Subject: Folding crop-spraying quadcopter, 20 litres

Our regional plant protection service treats steep terraces and flooded fields that tractors can't reach. We are preparing a tender for battery-powered folding quadcopters with a 20 litre spray tank, 500 a year. We check every machine against the figures below before we accept it.

It must carry 21.3 kg of liquid, weigh no more than 22.7 kg ready to fly without it, and hover fully loaded for 10 minutes. Full thrust must be at least twice the take-off weight. It should be able to empty the tank in 4 minutes through the 110-04 flat-fan tips that we stock, and not drip once shut off.

We already own the battery packs and chargers. A pack gives 51.8 V and 20 Ah, weighs 6.8 kg and measures 173 x 243 x 110 mm, with its socket in one end and a handle at the other. Our rinsing elbows have G1/4 male threads, and the tank's outlet must take them.

With its propellers turning, the machine must stay inside a 2.5 m square, and it may stand no taller than 700 mm. Folded, it goes into a load space of 1.2 x 1.0 m. One person folds it without tools, and an arm let go halfway must stay where it is.

It works outdoors up to 35 °C and is hosed down every evening. It lands on rough ground at up to 2 g, and its nozzles brush the crop. A fault in the spray pump must not bring it down. The pilot needs a forward view and a warning of obstacles ahead.

The maker is a small builder of light farm machinery. It has no carbon sheet and cannot laminate any, and its few fitters work with hand tools.

# The design

**What the flight asks**

1. *Thrust and power.* Take-off mass is 22.7 + 21.3 = 44 kg, so each rotor hovers at 44 × 9.81 / 4 = 108 N. I size the arms for a full thrust of 274 N. The pack holds 51.8 × 20 = 1036 Wh. A loaded hover at 5500 W uses 90% of it in 10.2 minutes.

2. *Propeller, 914 mm.* Hover power rises as the diameter falls. A 762 mm propeller would need about 5500 × 914 / 762 = 6600 W and last 8.5 minutes. A 1016 mm one would leave 7 mm between neighbours, whose shafts stand 1023 mm apart. The 914 mm propeller leaves 109 mm.

3. *Drive.* The propeller sits directly on an outrunner. Hover takes 4.4 N m at 2600 rpm, or 4.6 N m at the 47.0 kg found below, against 5 N m rated; with so little in hand, the motors' heat is to be tested on a 35 °C day. The peak is 11.3 N m at 3970 rpm, for 3 s. Two sealed 6001 bearings carry the shaft.

**Where 21 kg of liquid goes**

4. *Tank below, between the legs.* On legs high enough for arms that fold down, a tank on top of the body would reach about 528 + 214 = 742 mm, over the limit, and would spill onto the electronics. Slung between legs splayed by 18°, it keeps the liquid low. The battery sits in a saddle on top of it and lifts out backwards.

5. *Rotomoulded HDPE.* This gives a closed hollow body with its blind threaded inserts moulded in, which suits 500 a year. Such a tank scatters by about 1%, so its M5 screws pass 8 × 16.5 mm windows in the leg clamps.

**An arm that thrust holds shut**

6. *Fold downward, halfway out.* The pin lies 32 mm under the tube's axis. Full thrust puts 274 × 0.39 = 107 N m on the joint and presses its end faces together. Folding upward, the same moment would pull on the latch with 107 / 0.0615 = 1.7 kN. A hinge at the body would make the hanging half longer than the arm is high. At 390 mm the folded pod clears the ground by about 20 mm, and a 14° roll of the pin takes it past the skid.

7. *Latch.* It carries only the arm's weight and landing shocks. An over-centre lever squeezes disc springs by 1.5 mm: 1.5 × 173 = 260 N, or 16 N m about the pin, against 8.6 N m of weight. In a 2 g landing the weight asks for 17 N m, and the hinge's brake adds what is missing.

8. *Brake.* Disc springs under the hinge bolt press two linings with 0.45 × 4000 = 1800 N. At a friction of 0.4 and a mean radius of 6.9 mm that gives 9.9 N m. Lifting the arm then takes (9.9 + 8.6) / 0.39 = 47 N at the motor.

9. *Tubes.* Bought carbon tube, 40 × 37 mm, sees 274 × 620 / 1683 = 101 MPa at the root clamp. Aluminium of the same section would add about 0.6 kg. An outer glass ply, sealed edges and wet sealant keep metal off the carbon.

**A body without carbon sheet**

10. *Two aluminium plates, 50 mm apart.* At the root clamps an arm's moment is 274 × 0.6575 = 180 N m. With 52 mm between their middles, the plates take it as 3.5 kN of pull and push. One plate of the same total thickness, 4.2 mm, would see about 6 × 180 000 / (60 × 4.2²) = 1020 MPa in a strip 60 mm wide. They are laser-cut 6061-T6, 2.28 mm below and 1.9 mm above. The distribution board lifts out through the upper one.

**Blades that fold and stay balanced**

11. *Blades.* Glass-filled PBT is moulded over bronze bushes. It takes up hardly any water, so its stiffness holds. A blade pulls 4.1 kN at 3970 rpm. A milled 7075 hub and a yoke above it hold both ends of each pivot sleeve. Blades are paired by moment, and each propeller is balanced whole.

**Liquid, current and heat**

12. *Spray.* Four 04 tips pass about 4 × 1.6 = 6.4 L/min at 3 bar; the pump is rated 8 L/min and 5 bar. Each nozzle has an anti-drip valve and hangs in a rubber boot, so that it swings aside when knocked.

13. *Supply.* Each arm has its own socket on the distribution board. Pump and flight electronics have separate fuses, and an optocoupler in the plug of the pump's signal lead keeps supply voltage out of the flight controller. Hover draws 5500 / 51.8 = 106 A at 44 kg, the peak 444 A.

14. *Cables and hoses.* Motor leads run inside the tubes, with 60 mm of slack for the fold. Leads to the pump and the sensors below the body pass one split grommet and go down a leg. The 8 mm hoses run under the arms.

15. *Controllers.* Each sits under a finned cast case at the arm's end, against a gap pad. I expect about 70 °C on a 35 °C day.

**Making**

- Die-cast A380: root clamps, hinge sleeves, levers, motor mounts, controller cases, motor bases, bell caps and leg sockets. They repeat four or eight times per machine, which earns the dies; they need draft, and the bores for hinges, bearings and legs are machined afterwards.
- Laser-cut sheet: centre plates, case floors, brake plates, yoke blanks.
- Injection moulded: canopy and pods in ASA, tees and nozzle mounts in PA6-GF30, blades, caps.
- Turned: shafts, rotor rings, sleeves, bushes, tank necks. Shafts and rotor rings come pressed into their bells, hinge bushes into their sleeves, clinch nuts into lower plates and case floors, and necks welded into their tanks.
- Sawn tube: legs, crossbars, skids, nozzle rods.
- Routed phenolic laminate: radar plate, pump plate, battery tray.
- Bought: motor sets, controllers, pump, camera, radar, bearings, disc springs, carbon tubes, fittings. The battery is the customer's.

**Assembly and service**

1. Fit grommet, vent, inlet socket and legs to the lower plate.
2. Lay the inner arms in their clamps and close the upper plate.
3. Lower the board in and screw the manifold on below.
4. Fit out the tank and hang it between the legs.
5. Add crossbars, radar and skids in their split tees.
6. Build each outer arm, thread its leads, bolt it on and set its brake.
7. Close the canopy with the camera in its nose.
8. Plug in a battery, try the motors' cut-off, unplug it and screw on the balanced propellers.
9. Slide in the battery and strap it down.

Blades are replaced only in pairs, and the propeller is then balanced again.

**Check against the brief**

The model that follows still lacks the balancing mandrel and the changes that mass, hover time and the wet brake ask for; these, the untried voltage dip from a short circuit in the pump and the untested propellers hold up its release.

| Target | Verdict |
|---|---|
| 20 L, 21.3 kg of liquid | To be tested by filling and flying |
| 22.7 kg ready to fly | Missed: the pieces add up to about 25.7 kg, so 3 kg must come off tank, castings and motors; if it can't, would the buyer accept the excess? |
| 10 min loaded hover | Missed at that mass: about 6070 W, or 117 A, so 9.2 min with 10% left in the pack. At 22.7 kg it is 10.2 min again, which is so close that it must be flown; otherwise a larger propeller, with stronger motors to turn it, must be worked out |
| Full thrust twice the weight | 1096 N / 461 N = 2.4 even at 47.0 kg; thrust to be tested |
| Tank empty in 4 min | 3.1 min on the tips' rating; to be tested with the hoses |
| No drip | Valves fitted; to be tested |
| Own battery pack | Fits at its nominal size, but with only 0.5 mm to spare at each end between its stops; to be tried with the customer's packs and their sockets |
| G1/4 outlet | Met: the outlet cap is tapped for it |
| 2.5 m square, propellers turning | Met: 2.09 × 1.94 m |
| 700 mm tall | Met: 610 mm |
| Folded, 1.2 × 1.0 m | Met: about 1.00 × 0.83 m, blades stowed |
| One person, no tools | Met: latches and blades move by hand, and the hardest step, lifting an arm, takes 47 N, or 60 N with the stronger brake springs |
| Released arm stays put | Dry, the brake has only 15% in hand at its nominal friction, so this is to be tested. Missed wet: at a friction of 0.27 the brake gives 6.7 N m and the arm sinks to its stop. Stronger springs, as these would lie flat first, must press with 1800 × 0.4 / 0.27 = 2670 N; whether the linings bear that, and hold the arm when wet, is to be tested. Eight such discs instead of six would press enough, but their stack is 1.35 mm longer, so the hinge bolt, its nut and the hose beside them must be laid out again. Lifting a dry arm then takes 60 N |
| 35 °C, hosing | To be tested |
| 2 g landing | To be drop-tested: if two of the skids' four ends take it all, a 1.2 mm wall would see about 270 MPa, close to yield. Their 2 mm wall brings that to 270 × 395 / 590 = 181 MPa, for 0.15 kg more, and sees 91 MPa in a level landing |
| Nozzles brush the crop | Boots give way; to be tested |
| Pump fault | A short circuit should stop only the spray: the pump's own 3.15 A fuse breaks 1500 A, against 1200 A at most from a full pack, in under 1 ms, while the pack's protection waits 5 ms. Whether the flight electronics ride through the dip in voltage must be worked out and tried before release. A fault that puts supply voltage on the pump's signal lead could reach the flight controller, so the optocoupler at the controller's end of that lead isolates 500 V, against 58.8 V from a full pack; to be tested |
| Forward view, obstacle warning | The camera gives the view. The radar sits low and, seen from the front, to the right, so its warning is to be tested |
| No carbon sheet | Met: only finished carbon tube is bought |
| Hand tools | Met by what is bought in, except for balancing: motor shafts, rotor rings, hinge bushes and clinch nuts need a press, and the tank's necks a welder, so bells, hinge sleeves, lower plates, case floors and tanks are bought with these joints made. Balancing needs a mandrel, which isn't in the model yet and must be drawn and supplied |

Other weak spots: blade stress (estimated at 40 to 45 MPa) and flutter are untested, so propellers must first run at full speed behind a guard, as hot as the summer sun makes them. With four rotors, the loss of one drive brings the machine down, so people must be kept clear of its path. There is no stop button: the radio disarms the motors, and the battery plug isolates everything. Nobody can reach that plug past turning propellers, so the flight controller is set to switch the motors off itself within 2 s if the link fails on the ground. They have no brakes, so the propellers run on after that, and nobody may go near until they stand still. This is tried on every machine with its propellers off.

design.py (build123d, millimetres) builds the pieces and their assembly, and ends with product, the parts list, where each made piece names the folder of its shop programs. Its other words: bodies: what moves as one, the first standing still; joins: how the copies of a body hold; joints: a tree, each at 0 in the pose drawn; stops: copies that meet at the end of a range; followers: pushed along until they touch; springs: their two ends; cables: drawn only; order: each copy with the way it comes from, and how far; show: about six seconds of the product at work; carries: the load of its use; yearly: how many are made in a year; spec: the ratings, loads, sizes and flows of such a product; drives: what moves each axis; tools: tool points with their payload; balances: it walks, flies, swims or balances. Part 1 of 5:

FILE: design.py
"""Folding 20 litre crop sprayer quadcopter. The nose points to -y."""
import functools
import math
from build123d import *


# Layout
ARM_Z, ARM_ANGLE = 501, 49  # height of the arms, and their angle from the cross axis
HINGE_R, ROTOR_R = 390, 780  # along an arm, from the centre
HINGE_ROLL, FOLD = 14, 90  # the fold plane leans so that pod and nozzle pass the skid's end by 10
TUBE_D, TUBE_WALL, TUBE_GRIP = 40, 1.5, 38.8  # rubber pieces are stretched from the last size onto the tube
TUBE_ROOT, TUBE_TIP = 82, 30  # inner end from the centre; outer end past the rotor shaft
DRAFT = 1.5
CLEAR = {3: 3.4, 4: 4.5, 5: 5.5, 6: 6.6}  # clearance holes
PITCH = {3: 0.5, 4: 0.7, 5: 0.8, 6: 1, 8: 1.25}
GATE_LAND = (7.4, 2.9, 0.2)  # width, height and how far it stands out

# Centre body
CLAMP_H, CLAMP_WEB, CLAMP_GAP, BOSS_D = 25, 6.5, 0.4, 10
CLAMP_AT, CLAMP_SIDE, BOLT_Y = (90, 155), (3, 21.5), 25.5
SADDLE_W, SADDLE_R, SADDLE_SHIFT = 14, 26, 2  # the band round the tube, and how far it lies inside its bolts
SPIGOT, DOWEL, DOWEL_PLAY = (7, 1.7), (6, 5), 0.1  # diameter and length: into a plate, and into the clamp's other half
LOWER_T, UPPER_T = 2.28, 1.9
DECK_Z = ARM_Z - CLAMP_H  # top of the lower plate
LOWER_PLAN, UPPER_PLAN, BAY_PLAN = (133, 147, 174), (126, 139, 160), (60, 70, 78)  # half width, half length, corner along an arm
UPPER_NOSE = (75, 131)  # the upper plate steps back behind the canopy's flutes
GROMMET_D, GROMMET_Y, GROMMET_R, GROMMET_BORES = 25, 100, 4.6, (5, 3, 3, 3, 4)  # the leads stand on a circle: pump, its signal, flow meter, compass, radar
RIM_GASKET, RIM_GASKET_T, RIM_Z = ((132.5, 146.5, 173.5), (128.8, 140, 161)), 3, 2  # outer and inner plan; free and squeezed
CANOPY_RINGS = [(0, 131, 145, 171), (66, 129, 143, 169), (88, 108, 126, 145), (114, 58, 90, 96)]  # height above the rim, and plan
CANOPY_WALL, CANOPY_R = 2, 5
CANOPY_LEAN = math.degrees(math.atan2(CANOPY_RINGS[0][1] - CANOPY_RINGS[1][1], CANOPY_RINGS[1][0]))
FLUTE_X, FLUTE_Y, FLUTE_D = 64, 141.5, 13
ARCH_R, ARCH_Z, COLLAR_AT, COLLAR_L, COLLAR_SQUEEZE = 30, 21, 161, 13, 0.3
CAMERA_Z, CAMERA, CAMERA_SCREW, LAMP_X = 38, (93, 32, 48), 25, 31.5
ANTENNA_Y, ANTENNA_Z, ANTENNA_OUT, WHIP_L, WHIP_LEANS = 55, 59, 30, 120, (0, 15)
BOARD_PLAN, BOARD_T, BOARD_HOLE, STANDOFF = (58, 68, 76), 2, (49, 22), 10
SOCKET_R, INLET, AUX = 52, (13, -52), (9, 62)  # places of the board's sockets
BULLET_Y, BULLET_Z, BULLET_D, BULLET_X, BULLET_PIN = 6.5, 5.5, 10, (-7, 22), 4.2  # an arm's two single-pole plugs, which pass its grommet and hinge
INLET_BODY, INLET_FLANGE, INLET_SCREW = (50, 22, 16), (72, 30, 6), 31  # the battery's panel socket
# Each terminal's screw clamps metal only: a bush soldered into the board, which stands proud of it below, under a conical washer
TERMINAL_BUSH, TERMINAL_FLANGE, TERMINAL_PROUD, INLET_HOLE = (14, 8.4), (18, 1.5), 0.5, 14.1
TERMINAL_WASHER, TERMINAL_WASHER_H = (18, 8.4, 2), 2.2  # DIN 6796 M8, 2.6 high when free
SEAL_X, SEAL_L, SEAL_LEADS = -12, 10, [(3.6, -8, 4.5), (-3.6, -8, 4.5), (0, 3, 3)]  # in the mouth of each inner sleeve: y, z and diameter of each lead
# The barometer breathes through a membrane flush in the floor: the bay follows the air outside in 0.3 s, and warming by 1 K a minute reads as 0.15 m
PORT_Y, PORT_HOLE, PORT_R, MEMBRANE = -100, 12, 14.5, (52, 0.5)
CAMERA_HOLE, CAMERA_RING, CAMERA_GROOVE = 9, (12, 1.5), (15.2, 11.2, 1.15)  # the O-ring round the camera's lead
CONTROLLER, PAD_T, MODULE_X, MANIFOLD_SCREW = (46, 72, 19), 3, 98, 20
ISOLATOR = (7, 10, 5)  # the plug of the pump's signal lead, with an optocoupler in it; it fills its socket in the flight controller

# Arm hinge; x runs outward from the joint face
SLEEVE_D, SLEEVE_L, SLEEVE_SEAT, SLEEVE_BORE = 45, 70, 12, 36
PIN_Z, PIN_D, LUG_R, FORK_W, TONGUE_W, FORK_PLAY = -32, 6, 9, 25, 10, 0.3
STOP_AT, HEEL, BUSH_D, SEAT_D = LUG_R + 0.2, 14, 8, TUBE_D + 0.1
PIN_PLAY, PIN_SPACER = 0.03, (10, 5.3, 2.5)  # the spacer carries a nut past its shoulder screw's neck
# A disc brake in the fork holds the arm wherever it is let go: 1800 N on two linings give 9.9 N m at a friction of 0.4, against 8.6 N m of weight.
# Wet, at 0.27, it still takes up the whole 10.3 J of a fall before the heel. The hinge's nut sets it, and takes up wear
LINING, BRAKE_T, BRAKE_R, ANCHOR, ANCHOR_R, ANCHOR_PIN = (18, 8.2, 1), 1.52, 8.8, (-12, -27), 3.5, (3, 24)
THRUST_SLEEVE, THRUST_L, HINGE_BOLT_L = (BUSH_D - 0.03, PIN_D + PIN_PLAY), 6.2, 30  # it slides in one cheek, and passes the discs' force to the brake
BRAKE_DISC, BRAKE_NEST, BRAKE_STACK = (12.5, 6.2, 0.7), 3, 4.35  # DIN 2093 A; two nests, 4.8 long when free
BRAKE_HALF = TONGUE_W / 2 + LINING[2] + BRAKE_T
# No metal touches the tubes' carbon: they have an outer ply of glass and sealed edges, and the sleeves go on with wet sealant, which fills seat and slit.
# Glass-epoxy dowels from both sides set a sleeve's roll and keep it on its tube
INNER_PINS, OUTER_PINS, SLEEVE_PIN, SLEEVE_PIN_HOLE = (-20, -52), (52,), (3, 6), 3.1
PINCH_X, PINCH_Z, PINCH_W, PINCH_WEB, SLIT, SLIT_END, SAW_D, FORK_SAW_D = (48, 62), -27, 14, 6.5, 1.5, 50, 50, 63
LATCH_Z, CATCH_X, CATCH_Z, LATCH_W, LATCH_EYE, LATCH_SPAN, LATCH_OPEN = 31, 78, 26.5, 10, 12, 20, 14
ROLLER, DOME_R, PLUNGER_Z, PLUNGER_HEAD, PLUNGER_D = (10, 6.1), 12, 29.5, 10, 5
BLOCK_X, BLOCK_SPOT, PLUNGER_TRAVEL = (55, 64), 13, (-1, 0.8)  # the plunger's guide; travel until the discs lie flat, and until its clip stops it
DISCS, DISC, STACK_L, PLUNGER_CLIP = 10, (10, 5.2, 0.5), 6, (9, 4, 0.7)  # DIN 2093 A, 7.5 long when free; DIN 6799
LEVER_X, LEVER_Z, LEVER_T, LEVER_W, CHEEK_W = (-14, 112), (38.5, 34), 3, 22, 17
SPRING_X, SPRING_Z, SPRING_D, SPRING_WIRE, SPRING_FREE = -9, 26.5, 6, 0.8, 15
HOSE_D, HOSE_DROP, HOSE_TURN, CLIP_W, CLIP_AT = 8, 35, (40, 26), 5, (317, 573)

# Arm end; x runs outward from the rotor shaft, z up from the tube's axis
MOUNT_X, MOUNT_WALL, MOUNT_DRAFT, RIB_X, RIB_H = (-204, 34), 2, 0.6, (-186, -140, -94), 24
FOOT_X, FOOT_Z, LEAD_X, LEAD_D = 20, 10, -117, 18
PAD_XY, PAD_Z = (24, 11), 28
PEG = (5, 1.5)  # each mount half keys into the tube and holds the rotor shaft upright
CASE_X, CASE_W, CASE_H, CASE_WALL, CASE_SCREW_X, CASE_SCREW_Z = (-200, -58), 62, 23, 2, (-163, -80), 34
HUMP_X, HUMP_H, HUMP_SLOPE = -98, 32, 0.45
FINS, FIN_PITCH, FIN, FIN_X, FIN_DRAFT = (4, 8), (23.5, 6), (21, 4.2, 4), -149, 8  # along and across; a fin's length, width and height; the middle of them all
CASE_RELIEF = (-158, -100, 6, 0.5)  # the shallow panel in each side: its ends, height and depth
# Four screws pull the controller up against bosses, and squeeze a gap pad by a fifth between it and the finned top: 0.1 K/W.
# With 41 W lost in a hover on a 35 C day, it stays at about 70 C
ESC_X, ESC_HALF, ESC_EAR_X, ESC_EAR_Y, ESC_EAR, ESC_BOSS_Z = (-190, -76), 20, (-174, -108), 24.5, (8, 3), 33
GAP_PAD, GAP_PAD_X, GAP_PAD_SQUEEZED, PAD_SEAT = (86, 38, 1.5), -145, 1.2, (0.3, 0.6)  # the pad lies in a seat in the ceiling: its play and its depth
FLOOR_X, FLOOR_T, FLOOR_BEND, FLOOR_TAB, FLOOR_NOTCH = (-197, -61), 0.91, 1, (9, 15), 10.5  # the sheet that shuts the case from below, on its side screws
PHASE_Y, PHASE_Z, PHASE_PLUG, PHASE_PIN, PHASE_NOTCH = (9, 0, -9), 29, (7, 12), (5, 10), 15  # the motor's plugs in the case's end; half the width of their way
SET_X, SET_ANGLE, SET_R, SET_W = -196, 33, 26, 8  # a locating screw in each side of the mount, its slant, its seat's radius and its lug's width
POD_R, POD_TOP, POD_LEDGE, POD_WALL, POD_FLOOR = 55, 34, 18, 2.4, -27.5
POD_KEEL = [(19, -27), (35.5, -13), (49, 20)]  # half width and height
NOSE_X, NOSE_R, LENS_R, LENS_FLAT, POD_HOLE = (44, 66), (26.5, 17.5), 14, 14.6, (17, 2, 7)
POD_SCREW_Z, POD_SCREW_ANGLES, POD_FLAT, POD_NOTCHES = 28.5, (39, 141), 53.9, (-29, -10, 10, 28)
BASE_R, BASE_Z, BASE_RIM, BASE_T, SKIRT_R, SKIRT_Z = 54.5, 34.5, 41, 3, 52.4, 24
TOWER_D, TOWER_Z, VENT_R, VENT_D = 36, (30.5, 66.5), 36, 20
BEARING, BEARING_Z, RING_SPLIT = (12, 28, 8), (33, 55), 17.1  # 6001
CIRCLIP = (29.4, 1.3, 1.2)  # DIN 472 groove and ring
STATOR_D, STATOR_H, STATOR_Z, SLOTS, POLES, AIR_GAP = 96, 20, 43, 36, 40, 0.5
RING_D, RING_ID, RING_Z = 106, 102, (42, 66)
BELL_R, BELL_EDGE, BELL_TOP, BELL_FLAT, BELL_T, BELL_RIBS = 55, 76, 80, 20, 2.5, 6
BAND_R, LIP_Z, OUTLETS, OUTLET_Z, AIR_HOLE = 53.8, 73.8, 24, 70, 5  # the band under the cap's lip, and the fan's outlets in it
SHAFT_HEAD, HUB_SCREW_Y = (15, 3), 13
BLADE_AT, HUB_T, HUB_EAR, HUB_WAIST, HUB_POST = 30, 9, 13, 19.05, (14, 13, 12.5)
WASHER_T, ROOT_T, ROOT_R, YOKE_T, YOKE_R, YOKE_HOLE, YOKE_RECESS = 1, 10, 21.5, 4.76, 19, 9, (22, 1.5)
YOKE_WAIST, YOKE_RIM, YOKE_STEP, YOKE_NOTCH = 24, 15.5, 1.5, 9  # a raised rim stands round each pivot; the notches pass the heads of the hub's screws
PIVOT, PIVOT_SEAT, PIVOT_SPIGOT = (11.95, 6.2), (12, 1.5), (8.95, 3)  # the sleeve that a blade turns on
ROOT_BUSH, BLADE_WASHER = (16, 12.05), (26, 12.2)
ROOT_WEB, ROOT_GROOVE, GROOVE_RAMP, GROOVE_FILLET = 6, (9.5, 18), 2, (3, 1)  # the eye's web, the radii between which it is cored out, and its inner flank
RIM_FADE = (0, 10)  # between these the eye's rim runs out into the neck, so that no step crosses it
ROOT_RIB = ((0, 19.7, 4.9), (56, 3, 2.2))  # two ribs on top meet in a wedge: x, y and height of their ends
# Blades are weighed for their moment and paired within 40 g mm. Each propeller is then balanced on a mandrel to 10 g mm (G6.3),
# by sanding down the pad under its heavier blade, which is good for 70 g mm; its blades are changed only as a pair
TRIM_PAD, TRIM_AT = (40, 11, 0.5), (230, 0)
BLADE_SPRING, BLADE_SPRING_FREE, BLADE_SPRING_H = (25, 12.2, 0.7), 1.6, 1.3  # DIN 2093 C; its 360 N give a blade 1.3 N m of friction
BLADE_Z = BELL_TOP + HUB_T + WASHER_T + ROOT_T / 2
YOKE_Z = BLADE_Z + ROOT_T / 2 + WASHER_T + BLADE_SPRING_H
# radius, leading edge (y, z), trailing edge (y, z), thickness
# The twist gives 110 N at 2600 rpm for 4.4 N m. The span rises as it cones in flight, which takes most of the bending off the neck:
# at 3970 rpm, pulled with 4.1 kN and bent, neck and eye see 40 to 45 MPa, of the 95 that the polyester bears at 50 C.
# The sections are thickest at a quarter of the chord, and the polyester takes up no water: even at 50 C a blade is free of flutter up to 4600 rpm.
BLADE_ROWS = [(39, 19, 0, -19, 0, 6), (52, 21, 0.4, -22, -0.6, 6), (76, 24, 5.5, -31, -7.5, 6.4), (100, 27, 9.5, -39, -13, 6.3), (130, 33, 12.5, -42, -13, 5.8),
              (165, 35, 12, -40, -10, 5.7), (230, 29, 11, -35, -3.5, 5.2), (320, 20, 10, -28, 1.5, 4.1), (400, 12, 6.5, -24, 1, 2.8), (436, 9, 4, -23, -1, 2.5),
              (444, 8, 1.5, -22, -3.5, 2.7), (451, 4, -5, -21, -9, 3.4), (458, -5, -15, -20, -17.5, 4)]
BLADE_TIP, BLADE_EDGE, CAMBER = 457, 0.9, 0.045
TANG_EDGE, TANG_END = 5.8, 100  # the edges are blunt at the root, and fine out toward this radius
BLADE_SWING, BLADE_STOW = (-104, 106), 80  # from straight, toward the trailing and the leading edge; when stowed

# Nozzle; z up from the tube's axis
FLANGE, SPIGOT_L, COVER_D, COVER_L = (64, 36, 3), 30, 38, 14
ROD_D, ROD_WALL, ROD_Z, ROD_HOSE_Z, ROD_HOSE_D = 19.05, 1.2, (-70, -154), -112, 14
BOOT_D, BOOT_BORE, BOOT_Z, BOOT_SCREW_Z = 26, 18, (-32, -98), -51
NOZZLE_Z, VALVE_Z, NOZZLE_CAP_Z, NOZZLE_TIP_Z = -134, -171, -190, -220
ROD_PIN_Z, ROD_PIN = -80, (3, 24)  # a spring pin keys the rod in its boot
COLLAR_SCREW_Z, COLLAR_FLAT = -146, 12.5  # a screw keys the body on the rod, with its fan across the track

# Landing gear; distances along a leg count from the skid's axis
SKID_X, SKID_Z, SKID_Y, FOAM_D, FOAM_L = 268, 20, (-335, 265), 40, 160
LEG_Y, SPLAY, LEG_D, LEG_WALL, BAR_D, BAR_Z = 72, 18, 22.225, 1.2, 25.4, 76
SKID_WALL = 2  # two of the skids' four ends may take a whole landing
LEG_TOP = (DECK_Z - LOWER_T - SKID_Z) / math.cos(math.radians(SPLAY))
BAR_S = (BAR_Z - SKID_Z) / math.cos(math.radians(SPLAY))
LEG_FOOT, SOCKET_SEAT, SOCKET_L, SOCKET_D, SOCKET_BOLT, SOCKET_FLAT, SOCKET_SPOT = 13, 8, 48, 29, 33, 13, 12
SOCKET_FLANGE, SOCKET_SCREWS = (30, 46, 7), ((-12, 4), 18)
SOCKET_RIB, SOCKET_NOTCH = (-23.5, 8), (-20, -30, 9.525)  # on the inner side: its reach and width; the centre and width of the notch that sets off its ear
SOCKET_EAR, EAR_W, EAR_SPOT = (-18.5, -42), 6.2, 7  # the pinch screw's place, the width that it spans, and its spot faces
TEE_WALL, TEE_GAP, TEE_L, TEE_BOSS = 3, 0.3, 44, 14.8
EAR, PILOT = (8.6, 4.5, 3.9), (7.6, 12.5, 2.8)  # outside, height and hole: under a 3.5 thread-forming screw's head, and where it bites
BAR_SEAT, BAR_EAR, BAR_NECK = 19, (35, 20.5), 42
SKID_TEE_L, SKID_TEE_H, SKID_BOLT, GUSSET = 60, 36, 26, 20
GRIP_S, GRIP_L, GRIP_WALL, GRIP_PAD, GRIP_SCREW, GRIP_PINCH, GRIP_BOSS, GRIP_SLIT = 272, 32, 3, 3.4, 24, (18, 8, 5), 16, 2
# The moulded tank holds its sizes to 1%. Its screws pass windows in the clamps: 1.5 of play across a leg, and 5.75 along it,
# where a tank that is 1.7 wider on each side comes to lie lower between the splayed legs
GRIP_WINDOW, GRIP_WASHER, GRIP_PAD_W = (8, 16.5, 3), (15, 5.3, 2), 63
LEAD_EYE, LEAD_MOUTH, LEAD_DROP = 14.5, 4, 23
LEAD_CLIPS = [(0, 215, 90), (0, 400, 90), (3, 412, -35), (3, 420, -80)]  # which leg, how far up it, and the eye's heading
RADAR_PLATE, RADAR_AT, RADAR_SCREW, RADAR_CLIP = (116, 74, 2.5), (148, 95), (32, 20), 47
RADAR_CORNER, RADAR_SPARES = 15, [(54, 15), (54, -32), (31, -32)]  # cut top corners, and spare holes on each side
RADAR_UP, P_CLIP_ARM, P_CLIP_AXIS, P_CLIP_TAB = 12, 17, 14.8, 1.8  # the clip's screw and back from the crossbar's axis, and its two legs together

# Tank; its origin lies on the belt line
TANK_Z, TANK_WALL, TANK_R = 255, 2.8, 8
TANK_GAP, INSERT_RIM = 18.6, 1  # from a leg's axis to the tank's side
INSERT_FLANGE = {"side": 16, "tray": 14, "small": 7.6}  # the rims that clamps, tray and pump bear on
INSERT_FLATS, INSERT_L, INSERT_GROOVE = {4: 8, 5: 9}, 12, (4, 6)  # blind hexagon inserts, moulded in; the groove anchors them
TANK_HALF = SKID_X - (TANK_Z - SKID_Z) * math.tan(math.radians(SPLAY)) - TANK_GAP / math.cos(math.radians(SPLAY))
TANK_Y, TANK_CORNER, TANK_TOP, TANK_BOTTOM = (-205, 250), (52, 42), 82, -132  # rear end and floor
TANK_HEEL = 150  # behind this the floor rises, square to the neck
TANK_SLOPES = (25, 20)  # front and rear face, from upright
TANK_CHINE, TANK_BILGE = (-60, 20, 32, 8), (58, 150, 50)  # height, and how far sides, front and rear lie inside the belt
BAY_Z, BAY_HALF, BAY_Y, LEDGE, POST = 25, 97, -106, (100, 91), (104, 138, 126, 180, 102)
TUNNEL_Z, TUNNEL_HALF, TUNNEL_Y = -57, 50, -62
NECK_AT, NECK_TILT, NECK_D, NECK_L, NECK_BORE, SPOUT_R, SPOUT_BACK = (0, -249, 128), 17, 100, 25, 86, 55, 36
BLEND_X, BLEND_ANGLE, BLEND_Y, BLEND_LEANS = 84, 40, -253, (0.6, -1.4)  # the belt sweeps forward into the spout from here, at this angle and so far; its faces lean above and below
OUTLET_Y, OUTLET_D, OUTLET_L, OUTLET_BORE, OUTLET_PITCH, OUTLET_LEAD, OUTLET_THREAD = 20, 40, 18, 21, 2, 1.6, 13
NECK_SPIGOT = 2
# The filler's trapezoidal thread shuts in two turns, after a plain pilot has squared the cap
NECK_PITCH, NECK_ROOT, NECK_PILOT, NECK_THREAD = 6, 95, 94.6, (-3, -17.7)
THREAD_FLOOR, THREAD_FLANK, THREAD_PLAY, CAP_RELIEF = 2.5, 15, 0.6, 8.3  # a groove's floor and flank angle; the play on the diameters
CAP_D, CAP_H, CAP_T, CAP_RIBS, GASKET_T = 106, 22, 2.5, 18, 2
CAP_SEAT, CAP_STEP = 1.2, 0.5  # the thread's relief ends this far under the ceiling: in the filler cap, whose gasket is seated there, and in the outlet cap
VENT_AT, VENT_HOLE, STUD_AT, STUD_D, STUD_H, STUD_BORE = (4, 20), 6, (13, -27), 8, 3.5, 5
PUMP_Y, PUMP_SCREW, PUMP_PLATE, PUMP_AXIS, PUMP_PORT = -120, (36, 16), (86, -205, -72, 3), -38, (31, -42, -33)
PUMP_HOLE = 5  # wide enough for the scatter of the tank's inserts
METER_Y, METER_SCREW, FRONT_INSERT = 115, 22, (80, 70)
# The compass sits under the tank's heel, 340 and more from every lead that carries the motors' current: they put 0.3 uT on it in a hover
COMPASS_AT, COMPASS_SCREW, COMPASS = (50, 32), 20, (26, 26, 11)
BATTERY, TRAY_Y, TRAY, TRAY_ENDS, TRAY_LIFT = (173, 243, 110), 36, (173, 2.5), (-138, 146), 3
# The tray's screws have 1.25 of play all round, and the rear ones 4.25 fore and aft, for the tank's scatter and growth
TRAY_SCREW_X, TRAY_SCREW_Y, TRAY_HOLE, TRAY_SLOT, TRAY_WASHER = 70, (-129, 134), 6.5, 12.5, (12, 4.3, 1.6)
STOP_BAR, STOP_LEAD, STOP_SCREW = (104, 14, 8), 2, (40, 129)  # the pack drops in between two of them
STRAP_Y, STRAP_W, STRAP_T = (-55, 110), 20, 1.5

# name, direction, hand (1: the rotor turns anticlockwise from above), and the headings of its two blades as parked
ARMS = [("front right", -ARM_ANGLE, -1, (-135, 49)), ("rear right", ARM_ANGLE, 1, (-52, 126)),
        ("rear left", 180 - ARM_ANGLE, -1, (-121, 56)), ("front left", 180 + ARM_ANGLE, 1, (-47, 145))]
QUARTERS = [(1, -1), (1, 1), (-1, 1), (-1, -1)]
X, Y, Z = Vector(1, 0, 0), Vector(0, 1, 0), Vector(0, 0, 1)
CUT, KEEP, FLIP = Mode.SUBTRACT, Mode.INTERSECT, Rot(180, 0, 0)


def sin(a):
    return math.sin(math.radians(a))


def cos(a):
    return math.cos(math.radians(a))


def tan(a):
    return math.tan(math.radians(a))


def facing(at, way):
    """A place whose z points along way."""
    return Plane(origin=at, z_dir=way).location


def point(place, *at):
    return (place * Pos(*at)).position


def heading(place, *way):
    return point(place, *way) - place.position


def outline(points, plane=Plane.XY):
    return plane * Face(Wire.make_polygon([(u, v, 0) for u, v in points]))


def rod(at, way, d, length, draft=0.0):
    """A round pin from at along way, which narrows by its draft."""
    plane = Plane(origin=at, z_dir=way)
    return Solid.make_cone(d / 2, d / 2 - length * tan(draft), length, plane) if draft else Solid.make_cylinder(d / 2, length, plane)


def turned(profile, axis=Axis.Z):
    """A profile of (radius, height) points, revolved about z or x."""
    return Solid.revolve(outline(profile if axis == Axis.Z else [(h, -r) for r, h in profile], Plane.XZ), 360, axis)


def ring(outer, inner, z0, z1):
    return turned([(inner / 2, z0), (outer / 2, z0), (outer / 2, z1), (inner / 2, z1)])


def block(x0, x1, y0, y1, z0, z1):
    return Solid.make_box(abs(x1 - x0), abs(y1 - y0), abs(z1 - z0), Plane((min(x0, x1), min(y0, y1), min(z0, z1))))


def hexagon(flats, z0, z1):
    r = flats / 2 / cos(30)
    return Solid.extrude(outline([(r * cos(a), r * sin(a)) for a in range(0, 360, 60)], Plane.XY.offset(z0)), Z * (z1 - z0))


def octagon(half_width, half_length, corner):
    """The body's plan: its corners stand square to the arms."""
    x = (corner - half_length * sin(ARM_ANGLE)) / cos(ARM_ANGLE)
    y = (corner - half_width * cos(ARM_ANGLE)) / sin(ARM_ANGLE)
    right = [(x, -half_length), (half_width, -y), (half_width, y), (x, half_length)]
    return right + [(-u, -v) for u, v in right]


def facets(planes, inset=0.0):
    """The convex body behind these (point, outward normal) planes, each moved in by inset."""
    body = block(-500, 500, -500, 500, -500, 500)
    for at, normal in planes:
        normal = Vector(normal).normalized()
        body = body.split(Plane(origin=Vector(at) - normal * inset, z_dir=normal), keep=Keep.BOTTOM)
    return body


def pillow(planes, radius, inset=0.0):
    """The same body with all edges rounded."""
    return facets(planes, radius).offset_3d([], radius - inset, kind=Kind.ARC).solid()


def both_sides(planes):
    return planes + [((-p[0], p[1], p[2]), (-n[0], n[1], n[2])) for p, n in planes if n[0]]


ARM_PLACES = [Pos(0, 0, ARM_Z) * Rot(0, 0, angle) for _, angle, _, _ in ARMS]
HANDS = [hand for _, _, hand, _ in ARMS]
HINGE_PLACES = [arm * Pos(HINGE_R, 0, 0) * Rot(hand * HINGE_ROLL, 0, 0) for arm, hand in zip(ARM_PLACES, HANDS)]
POD_PLACES = [arm * Pos(ROTOR_R, 0, 0) for arm in ARM_PLACES]
LEG_PLACES = [Pos(sx * SKID_X, sy * LEG_Y, SKID_Z) * Rot(0, -sx * SPLAY, 0) for sx, sy in QUARTERS]
TANK_PLACE = Pos(0, 0, TANK_Z)


# ---------------------------------------------------------------- centre body
def on_arms(r, y):
    return [tuple(point(arm, r, y, 0))[:2] for arm in ARM_PLACES]


CLAMP_BOLTS = [p for r in CLAMP_AT for y in (-BOLT_Y, BOLT_Y) for p in on_arms(r, y)]
LEG_HEAD_X = SKID_X - LEG_TOP * sin(SPLAY)
SOCKET_HOLES = [(sx * (LEG_HEAD_X + x), sy * LEG_Y + y) for sx, sy in QUARTERS for x in SOCKET_SCREWS[0] for y in (-SOCKET_SCREWS[1], SOCKET_SCREWS[1])]
FLUTES = [(sx * FLUTE_X, sy * FLUTE_Y) for sx, sy in QUARTERS]
BOARD_HOLES = [(sx * BOARD_HOLE[0], sy * BOARD_HOLE[1]) for sx, sy in QUARTERS]
MANIFOLD_HOLES = [(0, -MANIFOLD_SCREW), (0, MANIFOLD_SCREW)]
INLET_HOLES = [(s * INLET_SCREW, INLET[1]) for s in (1, -1)]
SPIGOT_HOLES = [p for y in (-BOLT_Y, BOLT_Y) for p in on_arms(sum(CLAMP_AT) / 2, y)]
GROMMET_LEADS = [(GROMMET_R * cos(a), GROMMET_R * sin(a), d) for a, d in zip(range(216, -144, -72), GROMMET_BORES)]
PORT_HOLES = [(0, PORT_Y), *((PORT_R * cos(a), PORT_Y + PORT_R * sin(a)) for a in range(0, 360, 60))]
CLINCH_HOLE = 4.2


def make_lower_plate():
    with BuildPart() as plate:
        with BuildSketch() as plan:
            Polygon(*octagon(*LOWER_PLAN), align=None)
            fillet(plan.vertices(), 8)
            for places, d in ((CLAMP_BOLTS + SOCKET_HOLES, CLEAR[4]), (FLUTES + BOARD_HOLES + INLET_HOLES, CLEAR[3]), (MANIFOLD_HOLES, CLINCH_HOLE),
                              (SPIGOT_HOLES, SPIGOT[0] + DOWEL_PLAY), ([(0, GROMMET_Y)], GROMMET_D), (PORT_HOLES, PORT_HOLE)):
                with Locations(*places):
                    Circle(d / 2, mode=CUT)
            with Locations((0, INLET[1])):
                SlotOverall(INLET_BODY[0] + 0.6, INLET_BODY[1] + 0.6, mode=CUT)
        extrude(amount=LOWER_T)
    return plate.part


def make_upper_plate():
    with BuildPart() as plate:
        with BuildSketch() as plan:
            Polygon(*octagon(*UPPER_PLAN), align=None)
            with Locations((0, UPPER_NOSE[1] + 10), (0, -UPPER_NOSE[1] - 10)):
                Rectangle(2 * UPPER_NOSE[0], 20, mode=CUT)
            Polygon(*octagon(*BAY_PLAN), align=None, mode=CUT)  # the board lifts out through this bay
            fillet(plan.vertices(), 3.5)
            with Locations(*CLAMP_BOLTS, *on_arms(CLAMP_AT[0], 0)):
                Circle(CLEAR[4] / 2, mode=CUT)
            with Locations(*SPIGOT_HOLES):
                Circle((SPIGOT[0] + DOWEL_PLAY) / 2, mode=CUT)
        extrude(amount=UPPER_T)
    return plate.part


CLAMP_SPAN = CLAMP_AT[1] - CLAMP_AT[0]
CLAMP_BOSSES = [(x, y) for x in (0, CLAMP_SPAN) for y in (-BOLT_Y, BOLT_Y)]
CLAMP_POSTS = [(CLAMP_SPAN / 2, y) for y in (BOLT_Y, -BOLT_Y)]


def make_root_clamp(cast=False):  # one half: two saddles, and side webs whose posts pass the arm's moment into the plates as push and pull
    high = CLAMP_H - CLAMP_GAP
    with BuildPart() as clamp:
        with BuildSketch(Plane.XY.offset(CLAMP_GAP)):
            with Locations((SADDLE_SHIFT, 0), (CLAMP_SPAN - SADDLE_SHIFT, 0)):
                Rectangle(SADDLE_W, 2 * SADDLE_R + 4)
        extrude(amount=high, taper=1)
        add(rod((-10, 0, 0), X, 2 * SADDLE_R, CLAMP_SPAN + 20), mode=KEEP)
        with BuildSketch(Plane.XY.offset(CLAMP_GAP)):
            with Locations((0, 0), (CLAMP_SPAN, 0)):
                Rectangle(CLAMP_WEB, 2 * BOLT_Y)
        extrude(amount=high, taper=1)
        with BuildSketch(Plane.XY.offset(CLAMP_GAP)):
            with Locations(*CLAMP_POSTS):
                Rectangle(CLAMP_SPAN, CLAMP_SIDE[0])
        extrude(amount=CLAMP_SIDE[1], taper=1)
        add([rod((x, y, CLAMP_GAP), Z, BOSS_D + 0.4, high, 1) for x, y in CLAMP_BOSSES + CLAMP_POSTS])
        add([rod((x, y, CLAMP_H), Z, *SPIGOT) for x, y in CLAMP_POSTS])
        add(rod((*CLAMP_POSTS[0], CLAMP_GAP), -Z, *DOWEL, 0.6))  # it meets the socket of the other half
        add(rod((*CLAMP_POSTS[1], CLAMP_GAP), Z, DOWEL[0] + DOWEL_PLAY, 3 * DOWEL[1], 0.6), mode=CUT)
        add(rod((-10, 0, 0), X, TUBE_D, CLAMP_SPAN + 20), mode=CUT)
        add([rod((x, y, 0), Z, CLEAR[4] + 0.9, CLAMP_H + 1, 1) for x, y in CLAMP_BOSSES], mode=CUT)
        if not cast:
            add(rod((0, 0, 0), Z, 4, CLAMP_H), mode=CUT)  # M4 for the tube's locating screw, where the tube is not bent
    return clamp.part


def canopy_body(wall=0.0):
    planes = [((0, 0, CANOPY_RINGS[-1][0]), (0, 0, 1)), ((0, 0, -20), (0, 0, -1))]
    for (z0, *low), (z1, *high) in zip(CANOPY_RINGS, CANOPY_RINGS[1:]):
        for angle, k in ((0, 0), (180, 0), (90, 1), (270, 1), *((a, 2) for _, a, _, _ in ARMS)):
            planes.append(((low[k] * cos(angle), low[k] * sin(angle), z0), (cos(angle), sin(angle), (low[k] - high[k]) / (z1 - z0))))
    return pillow(planes, CANOPY_R, wall)


def arch(radius, x0, x1, z0=0.0):
    """The opening for an arm: round above, with sides that spread downward."""
    foot = radius / cos(2) + (ARCH_Z - z0) * tan(2)
    a, b = Vector(x0, radius * cos(2), ARCH_Z + radius * sin(2)), Vector(x0, -radius * cos(2), ARCH_Z + radius * sin(2))
    edges = [Edge.make_three_point_arc(a, (x0, 0, ARCH_Z + radius), b), *Wire.make_polygon([b, (x0, -foot, z0), (x0, foot, z0), a], close=False).edges()]
    return Solid.extrude(Face(Wire(edges)), X * (x1 - x0))


def canopy_arches(reach=200):
    return [Rot(0, 0, angle) * arch(ARCH_R - COLLAR_SQUEEZE, 140, reach, -1) for _, angle, _, _ in ARMS]


def canopy_room():
    return canopy_body(CANOPY_WALL).cut(*(rod((x, y, -21), Z, FLUTE_D + 2 * CANOPY_WALL - 46 * tan(DRAFT), 130, -DRAFT) for x, y in FLUTES))


NOSE_PLACE = Pos(0, -CANOPY_RINGS[0][2], 0) * Rot(-CANOPY_LEAN, 0, 0) * Pos(0, 0, CAMERA_Z) * Rot(90, 0, 0)
ANTENNA_PLACES = [Pos(sx * CANOPY_RINGS[0][1], ANTENNA_Y, 0) * Rot(0, 0, 90 - 90 * sx) * Rot(0, -CANOPY_LEAN, 0) * Pos(0, 0, ANTENNA_Z) for sx in (1, -1)]
CANOPY_HOLES = ([(point(NOSE_PLACE, x, 0, 0), heading(NOSE_PLACE, 0, 0, -1), d) for x, d in ((-CAMERA_SCREW, CLEAR[3]), (0, CAMERA_HOLE), (CAMERA_SCREW, CLEAR[3]))]
                + [(place.position, heading(place, -1, 0, 0), 6.5) for place in ANTENNA_PLACES])


def make_canopy(moulded=False):
    with BuildPart() as canopy:
        add(canopy_body())
        split(bisect_by=Plane.XY)
        add(canopy_room(), mode=CUT)
        for x, y in FLUTES:  # screw flutes, each with a foot
            add(rod((x, y, CANOPY_WALL), Z, FLUTE_D, 120, -DRAFT), mode=CUT)
            add(rod((x, y, 0), Z, CLEAR[3], CANOPY_WALL), mode=CUT)
        add(canopy_arches(), mode=CUT)
        if not moulded:
            add([rod(at - way, way, d, 5) for at, way, d in CANOPY_HOLES], mode=CUT)
    return canopy.part


def gasket_opening():
    """Clear of the root clamps, with an ear under each flute's foot."""
    plan, edge = octagon(*RIM_GASKET[1]), RIM_GASKET[1][1]
    ear = [(-FLUTE_D / 2 - 4, edge), (-FLUTE_D / 2, FLUTE_Y - FLUTE_D / 2 - 2), (FLUTE_D / 2, FLUTE_Y - FLUTE_D / 2 - 2), (FLUTE_D / 2 + 4, edge)]
    half = plan[:4] + [(x - u, y) for x in (FLUTE_X, -FLUTE_X) for u, y in ear]
    return half + [(-x, -y) for x, y in half]


def make_canopy_gasket():  # closed-cell foam under the canopy's rim and the arm collars
    with BuildPart() as gasket:
        with BuildSketch():
            Polygon(*octagon(*RIM_GASKET[0]), align=None)
            Polygon(*gasket_opening(), align=None, mode=CUT)
            with Locations(*FLUTES):
                Circle(CLEAR[3] / 2, mode=CUT)
        extrude(amount=RIM_GASKET_T)
    return gasket.part


def make_arm_collar():  # rubber, seals the canopy's arch; x along the arm
    with BuildPart() as collar:
        add(arch(ARCH_R, 0, COLLAR_L))
        fillet(collar.faces().sort_by(Axis.X)[-1].edges(), 2)
        add(arch(ARCH_R - 2, -1, COLLAR_L - 2.5, 2), mode=CUT)
        add(rod((0, 0, CLAMP_H - RIM_Z), X, TUBE_GRIP, 20), mode=CUT)
    return collar.part


def make_distribution_board():
    with BuildPart() as board:
        with BuildSketch():
            Polygon(*octagon(*BOARD_PLAN), align=None)
            with Locations(*BOARD_HOLES):
                Circle(1.6, mode=CUT)
            with Locations((INLET[0], INLET[1]), (-INLET[0], INLET[1])):  # for the terminal bushes
                Circle(INLET_HOLE / 2, mode=CUT)
            with Locations(*on_arms(SOCKET_R, BULLET_Y), *on_arms(SOCKET_R, -BULLET_Y)):
                Circle(BULLET_PIN / 2, mode=CUT)
            with Locations(*((s * AUX[0] + x, AUX[1]) for s in (1, -1) for x in (2.5, -2.5))):  # XT30 pins
                Circle(0.9, mode=CUT)
        extrude(amount=BOARD_T)
    return board.part


TERMINAL_L = TERMINAL_FLANGE[1] + BOARD_T + TERMINAL_PROUD


def make_terminal_bush():  # z = 0 is its flange's outer face
    with BuildPart() as bush:
        add([ring(*TERMINAL_BUSH, 0, TERMINAL_L), ring(TERMINAL_FLANGE[0], TERMINAL_BUSH[1], 0, TERMINAL_FLANGE[1])])
    return bush.part


# ---------------------------------------------------------------- arms
INNER_TUBE_L = HINGE_R - SLEEVE_SEAT - TUBE_ROOT
OUTER_TUBE_L = ROTOR_R + TUBE_TIP - HINGE_R - SLEEVE_SEAT
LOCATOR_X = CLAMP_AT[0] - TUBE_ROOT
LEAD_HOLE_X = ROTOR_R + LEAD_X - HINGE_R - SLEEVE_SEAT
SET_WAYS = [Vector(0, s * cos(SET_ANGLE), sin(SET_ANGLE)) for s in (1, -1)]


def pin_holes(x):
    """Through both walls of a tube, for a hinge of either hand."""
    return [Rot(s * HINGE_ROLL, 0, 0) * across(x, 0, SLEEVE_PIN_HOLE, TUBE_D + 2) for s in (1, -1)]


def make_inner_tube():
    with BuildPart() as tube:
        with BuildSketch(Plane.YZ):
            Circle(TUBE_D / 2)
            Circle(TUBE_D / 2 - TUBE_WALL, mode=CUT)
        extrude(amount=INNER_TUBE_L)
        add(rod((LOCATOR_X, 0, 0), Z, 4.2, TUBE_D), mode=CUT)  # for the locating screw
        add([hole for x in INNER_PINS for hole in pin_holes(HINGE_R - TUBE_ROOT + x)], mode=CUT)
    return tube.part


def make_outer_tube():
    with BuildPart() as tube:
        with BuildSketch(Plane.YZ):
            Circle(TUBE_D / 2)
            Circle(TUBE_D / 2 - TUBE_WALL, mode=CUT)
        extrude(amount=OUTER_TUBE_L)
        add(rod((LEAD_HOLE_X, 0, 0), Z, LEAD_D, TUBE_D), mode=CUT)  # the leads rise to the speed controller
        add(rod((OUTER_TUBE_L - TUBE_TIP, 0, -TUBE_D), Z, PEG[0] + 0.1, 2 * TUBE_D), mode=CUT)
        add([hole for x in OUTER_PINS for hole in pin_holes(x - SLEEVE_SEAT)], mode=CUT)
        add([rod((OUTER_TUBE_L - TUBE_TIP + SET_X, 0, 0), way, CLEAR[3], TUBE_D) for way in SET_WAYS], mode=CUT)
    return tube.part


def lever_ceiling(x):
    return LEVER_Z[0] + (LEVER_Z[1] - LEVER_Z[0]) * (x - LEVER_X[0]) / (LEVER_X[1] - LEVER_X[0])


def across(x, z, d, width=40):
    return rod((x, -width / 2, z), Y, d, width)


def saw_cut(x0, x1, z, width, d=SAW_D):
    """What a slitting saw takes when its centre runs from x0 to x1 at height z."""
    with BuildSketch(Plane.XZ.offset(-width / 2)) as path:
        SlotCenterPoint(((x0 + x1) / 2, z), (x1, z), d)
    return Solid.extrude(path.sketch.face(), -Y * width)


SLIT_Z, FORK_Z, FORK_RUN = -TUBE_D / 2 + 2 - SAW_D / 2, -SLEEVE_D / 2 - 0.1 - FORK_SAW_D / 2, -18


def sleeve_bore(way, cast):
    """The room inside a hinge sleeve that runs from the joint face toward way."""
    r, small = SEAT_D / 2, SLEEVE_BORE / 2
    seat = [(r - 0.8, SLEEVE_SEAT + 0.3), (r - 0.25, SLEEVE_L - 0.75)] if cast else [(r, SLEEVE_SEAT), (r, SLEEVE_L - 0.5)]
    profile = [(0, 0), (small + 1, 0), (small, 1), (small - 0.2, seat[0][1]), *seat, (r + 0.5, SLEEVE_L), (0, SLEEVE_L)]
    return turned([(u, way * v) for u, v in profile], Axis.X)


def sleeve_barrel(way):
    r = SLEEVE_D / 2
    return turned([(u, way * v) for u, v in [(0, 0), (r - 0.4, 0), (r, 0.4), (r, SLEEVE_L - 0.8), (r - 0.8, SLEEVE_L), (0, SLEEVE_L)]], Axis.X)


def eye(x, z, d, width):
    """A round boss across the parting, with draft toward both its faces."""
    r = d / 2 - width / 2 * tan(DRAFT)
    return facing((x, 0, z), Y) * turned([(0, -width / 2), (r, -width / 2), (d / 2, 0), (r, width / 2), (0, width / 2)])


def pinch_web(way):
    return outline([(way * x, z) for x, z in ((PINCH_X[0] - 9, -18), (PINCH_X[0] - 3.5, PINCH_Z - 2), (PINCH_X[1] + 3.5, PINCH_Z - 2), (PINCH_X[1] + 6, -18))][::way], Plane.XZ)


def cored(x, z, d, width):
    """A cast lead for a drilled hole, from both sides to the parting."""
    return [rod((x, 0, z), way, d, width / 2 + 0.1, -2) for way in (Y, -Y)]


def pinch_cuts(way):
    holes = [hole for x in PINCH_X for hole in (across(way * x, PINCH_Z, 4), rod((way * x, 0, PINCH_Z), -Y, CLEAR[4], PINCH_W))]
    return [saw_cut(way * SLIT_END, way * (SLEEVE_L + 10), SLIT_Z, SLIT), *holes]


def fork_core():
    return facets(both_sides([((BRAKE_HALF - 0.3, 0, 0), (1, -tan(0.6), 0)), ((0, 0, FORK_Z + FORK_SAW_D / 2 - 0.3), (0, -tan(0.6), 1)),
                              ((0, -26, 0), (0, -1, 0)), ((0, STOP_AT + 2, 0), (0, 1, 0)), ((0, 0, PIN_Z - HEEL - 3), (0, -tan(0.6), -1))])).rotate(Axis.Z, -90)


def make_inner_sleeve(cast=False):
    heel = lever_ceiling(LEVER_X[0]) + LEVER_X[0] * sin(LATCH_OPEN) - 0.25  # the lever's tail stops here
    with BuildPart() as sleeve:
        add(sleeve_barrel(-1))
        extrude(pinch_web(-1), PINCH_WEB / 2, both=True, taper=DRAFT)
        add([eye(-x, PINCH_Z, 10, PINCH_W) for x in PINCH_X])
        with BuildSketch(Plane.XZ):  # fork; its heel stops the folded arm
            Polygon((-0.5, PIN_Z), (-0.5, -17), (-27, -17), (0, PIN_Z - HEEL), (STOP_AT, PIN_Z - HEEL), (STOP_AT, PIN_Z), align=None)
        extrude(amount=FORK_W / 2, both=True, taper=1)
        add(eye(0, PIN_Z, 2 * LUG_R - 0.2, FORK_W))
        with BuildSketch(Plane.XZ):  # latch bracket
            Polygon((-28, 19), (-0.5, 19), (-0.5, 23.2), (5, 25.5), (STOP_AT, 33), (STOP_AT, lever_ceiling(STOP_AT) - 0.3), (0, lever_ceiling(0) - 0.8), (LEVER_X[0] - 1, heel), (-18, 27), align=None)
        extrude(amount=LATCH_W / 2, both=True, taper=DRAFT)
        add(cored(SPRING_X, SPRING_Z + 2.6, 4.5, LATCH_W), mode=CUT)  # cores the bracket out, and drains the spring's pocket
        add(sleeve_bore(-1, cast), mode=CUT)
        if cast:
            add([fork_core(), *cored(0, LATCH_Z, 4, LATCH_W), *(lead for x in PINCH_X for lead in cored(-x, PINCH_Z, 2.5, PINCH_W))], mode=CUT)
        else:
            add(Pos(0, -FORK_PLAY / 2, 0) * saw_cut(FORK_RUN, 20, FORK_Z, 2 * BRAKE_HALF + FORK_PLAY, FORK_SAW_D), mode=CUT)
            add([rod((0, 0, PIN_Z), -Y, BUSH_D, FORK_W), across(*ANCHOR, ANCHOR_PIN[0])], mode=CUT)  # for the brake's thrust sleeve and anchor pin
            add(pinch_cuts(-1), mode=CUT)
            add([across(0, z, PIN_D + PIN_PLAY) for z in (PIN_Z, LATCH_Z)] + [rod((SPRING_X, 0, SPRING_Z), Z, SPRING_D + 0.6, 20)], mode=CUT)
            add([across(x, 0, SLEEVE_PIN_HOLE, SLEEVE_D + 2) for x in INNER_PINS], mode=CUT)
    return sleeve.part

def make_outer_sleeve(cast=False):
    back, front = BLOCK_X[0], BLOCK_X[1] + 0.4
    with BuildPart() as sleeve:
        add(sleeve_barrel(1))
        extrude(pinch_web(1), PINCH_WEB / 2, both=True, taper=DRAFT)
        add([eye(x, PINCH_Z, 10, PINCH_W) for x in PINCH_X])
        with BuildSketch(Plane.XZ):  # tongue
            Polygon((0.5, -18), (0.5, PIN_Z), (4.5, PIN_Z - 7.2), (28, -18), align=None)
        extrude(amount=TONGUE_W / 2, both=True, taper=DRAFT)
        add(eye(0, PIN_Z, 2 * LUG_R, TONGUE_W))
        with BuildSketch(Plane.XZ):  # pads that meet the fork when folded
            Polygon((0.8, -17), (0.8, PIN_Z + STOP_AT), (HEEL + 2, PIN_Z + STOP_AT), (HEEL + 7, -17), align=None)
        extrude(amount=FORK_W / 2, both=True, taper=1)
        with BuildSketch(Plane.XZ):  # the lever's guide, and the block that carries the plunger and stops the lever
            Polygon((10, 19), (33, 19), (24, 33), (11, 33), align=None)
            Polygon((back - 6, 19), (front, 19), (front, lever_ceiling(front)), (back, lever_ceiling(back)), (back, 24), align=None)
        extrude(amount=LATCH_W / 2, both=True, taper=DRAFT)
        add([rod((18, s * 2, 27.5), s * Y, 6.5, LATCH_W / 2, -4) for s in (1, -1)], mode=CUT)  # cored out
        add(sleeve_bore(1, cast), mode=CUT)
        if cast:
            add([*cored(0, PIN_Z, 5, TONGUE_W), *(lead for x in PINCH_X for lead in cored(x, PINCH_Z, 2.5, PINCH_W))], mode=CUT)
        else:
            add(pinch_cuts(1), mode=CUT)
            add(across(0, PIN_Z, BUSH_D), mode=CUT)
            add([rod((back - 1, 0, PLUNGER_Z), X, PLUNGER_D + 0.1, 12), rod((BLOCK_X[1], 0, PLUNGER_Z), X, BLOCK_SPOT, 2)], mode=CUT)
            add([across(x, 0, SLEEVE_PIN_HOLE, SLEEVE_D + 2) for x in OUTER_PINS], mode=CUT)
    return sleeve.part


def make_brake_plate():  # stands still on the anchor pin; the origin is the hinge pin
    tail = (ANCHOR[0], ANCHOR[1] - PIN_Z)
    reach = math.hypot(*tail)
    spread = math.degrees(math.acos((BRAKE_R - ANCHOR_R) / reach))
    flanks = [math.degrees(math.atan2(tail[1], tail[0])) + s * spread for s in (1, -1)]
    nose, end = ([(x + r * cos(a), y + r * sin(a)) for a in flanks] for (x, y), r in (((0, 0), BRAKE_R), (tail, ANCHOR_R)))
    with BuildPart() as plate:
        with BuildSketch():
            with BuildLine():
                RadiusArc(nose[0], nose[1], BRAKE_R, short_sagitta=False)
                Line(nose[1], end[1])
                RadiusArc(end[1], end[0], -ANCHOR_R)
                Line(end[0], nose[0])
            make_face()
            Circle(PIN_D / 2 + 0.1, mode=CUT)
            with Locations(tail):
                Circle(ANCHOR_PIN[0] / 2 + 0.1, mode=CUT)
        extrude(amount=BRAKE_T)
    return plate.part


def make_thrust_sleeve():
    with BuildPart() as sleeve:
        add(ring(*THRUST_SLEEVE, 0, THRUST_L))
    return sleeve.part


def lever_channel(depth=30):
    half, z = LATCH_W / 2 + 0.2, lever_ceiling(0)
    slope = (LEVER_Z[0] - LEVER_Z[1]) / (LEVER_X[1] - LEVER_X[0])
    return facets([((0, 0, z), (slope, 0, 1)), ((0, 0, z - depth), -Z), ((LEVER_X[0] - 4, 0, z), (-1, 0, tan(1))), ((LEVER_X[1] + 4, 0, z), (1, 0, tan(1))),
                   *(((0, s * half, z), (0, s, tan(1))) for s in (1, -1))])


LEVER_PINS = [(0, LATCH_Z), (CATCH_X, CATCH_Z)]


def make_latch_lever(cast=False):
    (x0, x1), (z0, z1) = LEVER_X, LEVER_Z
    with BuildPart() as lever:
        with BuildSketch(Plane.XZ) as web:
            Polygon((x0, z0 + 0.3), (x1, z1 + 0.3), (x1, z1 + LEVER_T), (30, z0 + LEVER_T - 0.4), (0, z0 + LEVER_T + 0.3), (x0, z0 + LEVER_T + 0.3), align=None)
            fillet(web.vertices().filter_by(lambda v: not x0 + 1 < v.X < x1 - 1), 1)
        extrude(amount=LEVER_W / 2, both=True, taper=DRAFT)
        with BuildSketch(Plane.XZ):
            Polygon((-12, z0 + 1), (-4, LATCH_Z - 3), (4, LATCH_Z - 3), (34, 32.5), (66, 32), (CATCH_X - 3, CATCH_Z - 2), (CATCH_X + 3, CATCH_Z - 2), (92, lever_ceiling(92) - 1), (104, lever_ceiling(104) + 1), align=None)
        extrude(amount=CHEEK_W / 2, both=True, taper=DRAFT)
        add([eye(x, z, LATCH_EYE, LATCH_SPAN) for x, z in LEVER_PINS])
        add(lever_channel(), mode=CUT)
        if not cast:
            add([across(x, z, PIN_D + PIN_PLAY) for x, z in LEVER_PINS], mode=CUT)
    return lever.part


def make_catch_roller():
    with BuildPart() as roller:
        add(ring(*ROLLER, 0, LATCH_W))
    return roller.part


PLUNGER_X = BLOCK_X[1] + STACK_L  # the back of its head, with the latch shut
DOME_Z = CATCH_X - PLUNGER_X - math.sqrt((DOME_R + ROLLER[0] / 2) ** 2 - (PLUNGER_Z - CATCH_Z) ** 2)  # the dome's centre
CLIP_SEAT, CLIP_GROOVE = BLOCK_X[0] - PLUNGER_TRAVEL[1] - PLUNGER_X, 0.8
PLUNGER_END = CLIP_SEAT - CLIP_GROOVE - 1.4


def make_latch_plunger():  # z = 0 is the back of its head
    with BuildPart() as plunger:
        with Locations((0, 0, DOME_Z)):
            Sphere(DOME_R)
        add(rod((0, 0, 0), Z, PLUNGER_HEAD, DOME_R), mode=KEEP)
        add(turned([(0, 0), (PLUNGER_D / 2, 0), (PLUNGER_D / 2, PLUNGER_END + 0.4), (PLUNGER_D / 2 - 0.4, PLUNGER_END), (0, PLUNGER_END)]))
        add(ring(PLUNGER_HEAD, PLUNGER_CLIP[1], CLIP_SEAT - CLIP_GROOVE, CLIP_SEAT), mode=CUT)
    return plunger.part


SPRING_L = round(lever_ceiling(SPRING_X + SPRING_D / 2) - SPRING_Z, 2)


def make_latch_spring():
    with BuildPart() as spring:
        add(ring(SPRING_D, SPRING_D - 2 * SPRING_WIRE, 0, SPRING_L))
    return spring.part


def make_clip(tube, grip, eye_d, drop, mouth=0):  # an elastic ring, stretched from grip onto its tube, with an eye toward +x; z along the tube
    with BuildPart() as clip:
        with BuildSketch():
            Circle(tube / 2 + 1.5)
            with Locations((drop, 0)):
                Circle(eye_d / 2 + 1.6)
            with Locations((drop / 2, 0)):
                Rectangle(drop, 2.5)
        extrude(amount=CLIP_W / 2, both=True, taper=1)
        add([rod((0, 0, -CLIP_W), Z, grip, 2 * CLIP_W), rod((drop, 0, -CLIP_W), Z, eye_d, 2 * CLIP_W)], mode=CUT)
        if mouth:
            add(block(drop, drop + eye_d, -mouth / 2, mouth / 2, -CLIP_W, CLIP_W), mode=CUT)
    return clip.part


def make_hose_clip():
    return make_clip(TUBE_D, TUBE_GRIP, HOSE_D + 0.4, HOSE_DROP)


# ---------------------------------------------------------------- arm ends
RIB_BOLTS = [(x, s * BOLT_Y) for x in RIB_X for s in (1, -1)]
MOTOR_FEET = [(sx * FOOT_X, sy * BOLT_Y) for sx, sy in QUARTERS]
NOZZLE_PADS = [(sx * PAD_XY[0], sy * PAD_XY[1]) for sx, sy in QUARTERS]
PAD_THREAD, FOOT_THREAD, CASE_THREAD, SKIRT_THREAD = 7, 12, 10, 8


def tapped(at, way, d, depth):
    """A blind tapped hole: the thread, and the tap drill three pitches deeper with its point."""
    core, floor = (d - PITCH[d]) / 2, depth + 3 * PITCH[d]
    return facing(at, way) * turned([(0, -1), (d / 2, -1), (d / 2, depth), (core, depth), (core, floor), (0, floor + core / tan(59))])


def set_lug(way):
    """Carries a locating screw's seat, and stands on the parting."""
    side, foot = math.copysign(1, way.Y), Vector(SET_X, 0, CLAMP_GAP)
    return facets([(foot, -Z), (foot, -side * Y), (way * SET_R, way), (foot + side * (SET_R - 1.5) * Y, (0, side, tan(DRAFT))), (Z * (TUBE_D / 2 - 1), Z),
                   *((foot + s * SET_W / 2 * X, (s, 0, tan(DRAFT))) for s in (1, -1))])


def make_mount_half(cast=False):  # two of them clamp the tube's end
    x0, x1 = MOUNT_X
    with BuildPart() as half:
        with BuildSketch(Plane.XY.offset(CLAMP_GAP)):
            with Locations(((x0 + x1) / 2, 0)):
                Rectangle(x1 - x0, 60)
        extrude(amount=30, taper=MOUNT_DRAFT)
        add(rod((x0, 0, 0), X, TUBE_D + 2 * MOUNT_WALL, x1 - x0), mode=KEEP)
        for x, high in [(x, RIB_H) for x in RIB_X] + [(s * FOOT_X, FOOT_Z) for s in (1, -1)]:
            with BuildSketch(Plane.XY.offset(CLAMP_GAP)):
                with Locations((x, 0)):
                    Rectangle(5, 2 * BOLT_Y)
            extrude(amount=high - CLAMP_GAP - 0.4, taper=1)
            add([rod((x, y, CLAMP_GAP), Z, BOSS_D, high - CLAMP_GAP, 1) for y in (BOLT_Y, -BOLT_Y)])
        add([rod((x, y, 10), Z, 7.6, PAD_Z - 10, 1) for x, y in NOZZLE_PADS] + [set_lug(way) for way in SET_WAYS])
        add(rod((x0 - 1, 0, 0), X, TUBE_D, x1 - x0 + 2), mode=CUT)
        add(rod((0, 0, TUBE_D / 2 + 0.5), -Z, PEG[0], PEG[1] + 0.5, 1))
        add([rod((x, y, 0), Z, CLEAR[4] + 2 * RIB_H * tan(1), RIB_H + 1, 1) for x, y in RIB_BOLTS], mode=CUT)
        add([rod((x, y, 0), Z, CLEAR[4] + 2 * FOOT_Z * tan(1), FOOT_Z + 1, 1) for x, y in MOTOR_FEET], mode=CUT)
        add(rod((LEAD_X, 0, 10), Z, LEAD_D, 20, 1), mode=CUT)
        if not cast:
            add([tapped((x, y, PAD_Z), -Z, 3, PAD_THREAD) for x, y in NOZZLE_PADS] + [rod(X * SET_X, way, 3, SET_R + 1) for way in SET_WAYS], mode=CUT)
    return half.part


@functools.cache
def case_body(wall=0.0):
    """The controller's case, before it is cut off at its rim; with wall, the room in it."""
    def lid(x0, x1, half, high, slope):
        return pillow([((0, 0, high), Z), ((0, 0, -12), -Z), ((x0, 0, 0), (-1, 0, slope)), ((x1, 0, 0), (1, 0, tan(2))), *(((0, s * half, 0), (0, s, tan(DRAFT))) for s in (1, -1))], 3.5, wall)
    return lid(*CASE_X, CASE_W / 2, CASE_H, tan(2)).fuse(lid(HUMP_X - 12, CASE_X[1] - 1, CASE_W / 2 - 4, HUMP_H, HUMP_SLOPE))


def case_notch():
    return facets([((0, 0, 9), Z), ((0, 0, -1), -Z), ((CASE_X[1] - 6, 0, 0), -X), ((CASE_X[1] + 30, 0, 0), X), *(((0, s * PHASE_NOTCH, 0), (0, s, tan(5))) for s in (1, -1))])


def case_reliefs():
    x0, x1, high, deep = CASE_RELIEF
    face = CASE_W / 2 - high * tan(DRAFT) - deep
    return [facets([((0, 0, high), Z), ((0, 0, -1), -Z), ((x0, 0, high), (-1, 0, 0.4)), ((x1, 0, high), (1, 0, 0.4)), ((0, s * face, high), (0, -s, tan(0.6))), ((0, s * CASE_W * 0.6, 0), (0, s, 0.2))]) for s in (1, -1)]


def pad_seat():
    play, deep = PAD_SEAT
    with BuildSketch(Plane.XY.offset(CASE_H - CASE_WALL + deep)) as seat:
        with Locations((GAP_PAD_X, 0)):
            Rectangle(GAP_PAD[0] + 2 * play, GAP_PAD[1] + 2 * play)
    return extrude(seat.sketch, -2 * deep, taper=-5, mode=Mode.PRIVATE)


def case_fins():
    """Rows of fins on the top; the last row climbs the hump."""
    (length, width, high), lean, foot = FIN, tan(FIN_DRAFT), CASE_H - 0.5
    sides = [((0, 0, foot), -Z), *(((0, s * width / 2, foot), (0, s, lean)) for s in (1, -1))]
    fin = facets([*sides, ((0, 0, CASE_H + high), Z), *(((s * length / 2, 0, foot), (s, 0, lean)) for s in (1, -1))])
    climber = facets([*sides, ((0, 0, HUMP_H - 1.5), Z), ((HUMP_X - 10, 0, foot), (-1, 0, 1)), ((HUMP_X + 6, 0, 0), X)])
    return ([Pos(FIN_X, 0, 0) * place * fin for place in GridLocations(*FIN_PITCH, *FINS).local_locations]
            + [place * climber for place in GridLocations(0, FIN_PITCH[1], 1, FINS[1]).local_locations])


ESC_EARS = [(x, s * ESC_EAR_Y) for x in ESC_EAR_X for s in (1, -1)]
ESC_THREAD = 8
CASE_SIDES = [Rot(0, 0, 90 - 90 * s) * Pos(0, CASE_W / 2, 0) * Rot(DRAFT, 0, 0) for s in (1, -1)]  # on each side wall's outside, at the rim: y outward, z up the wall
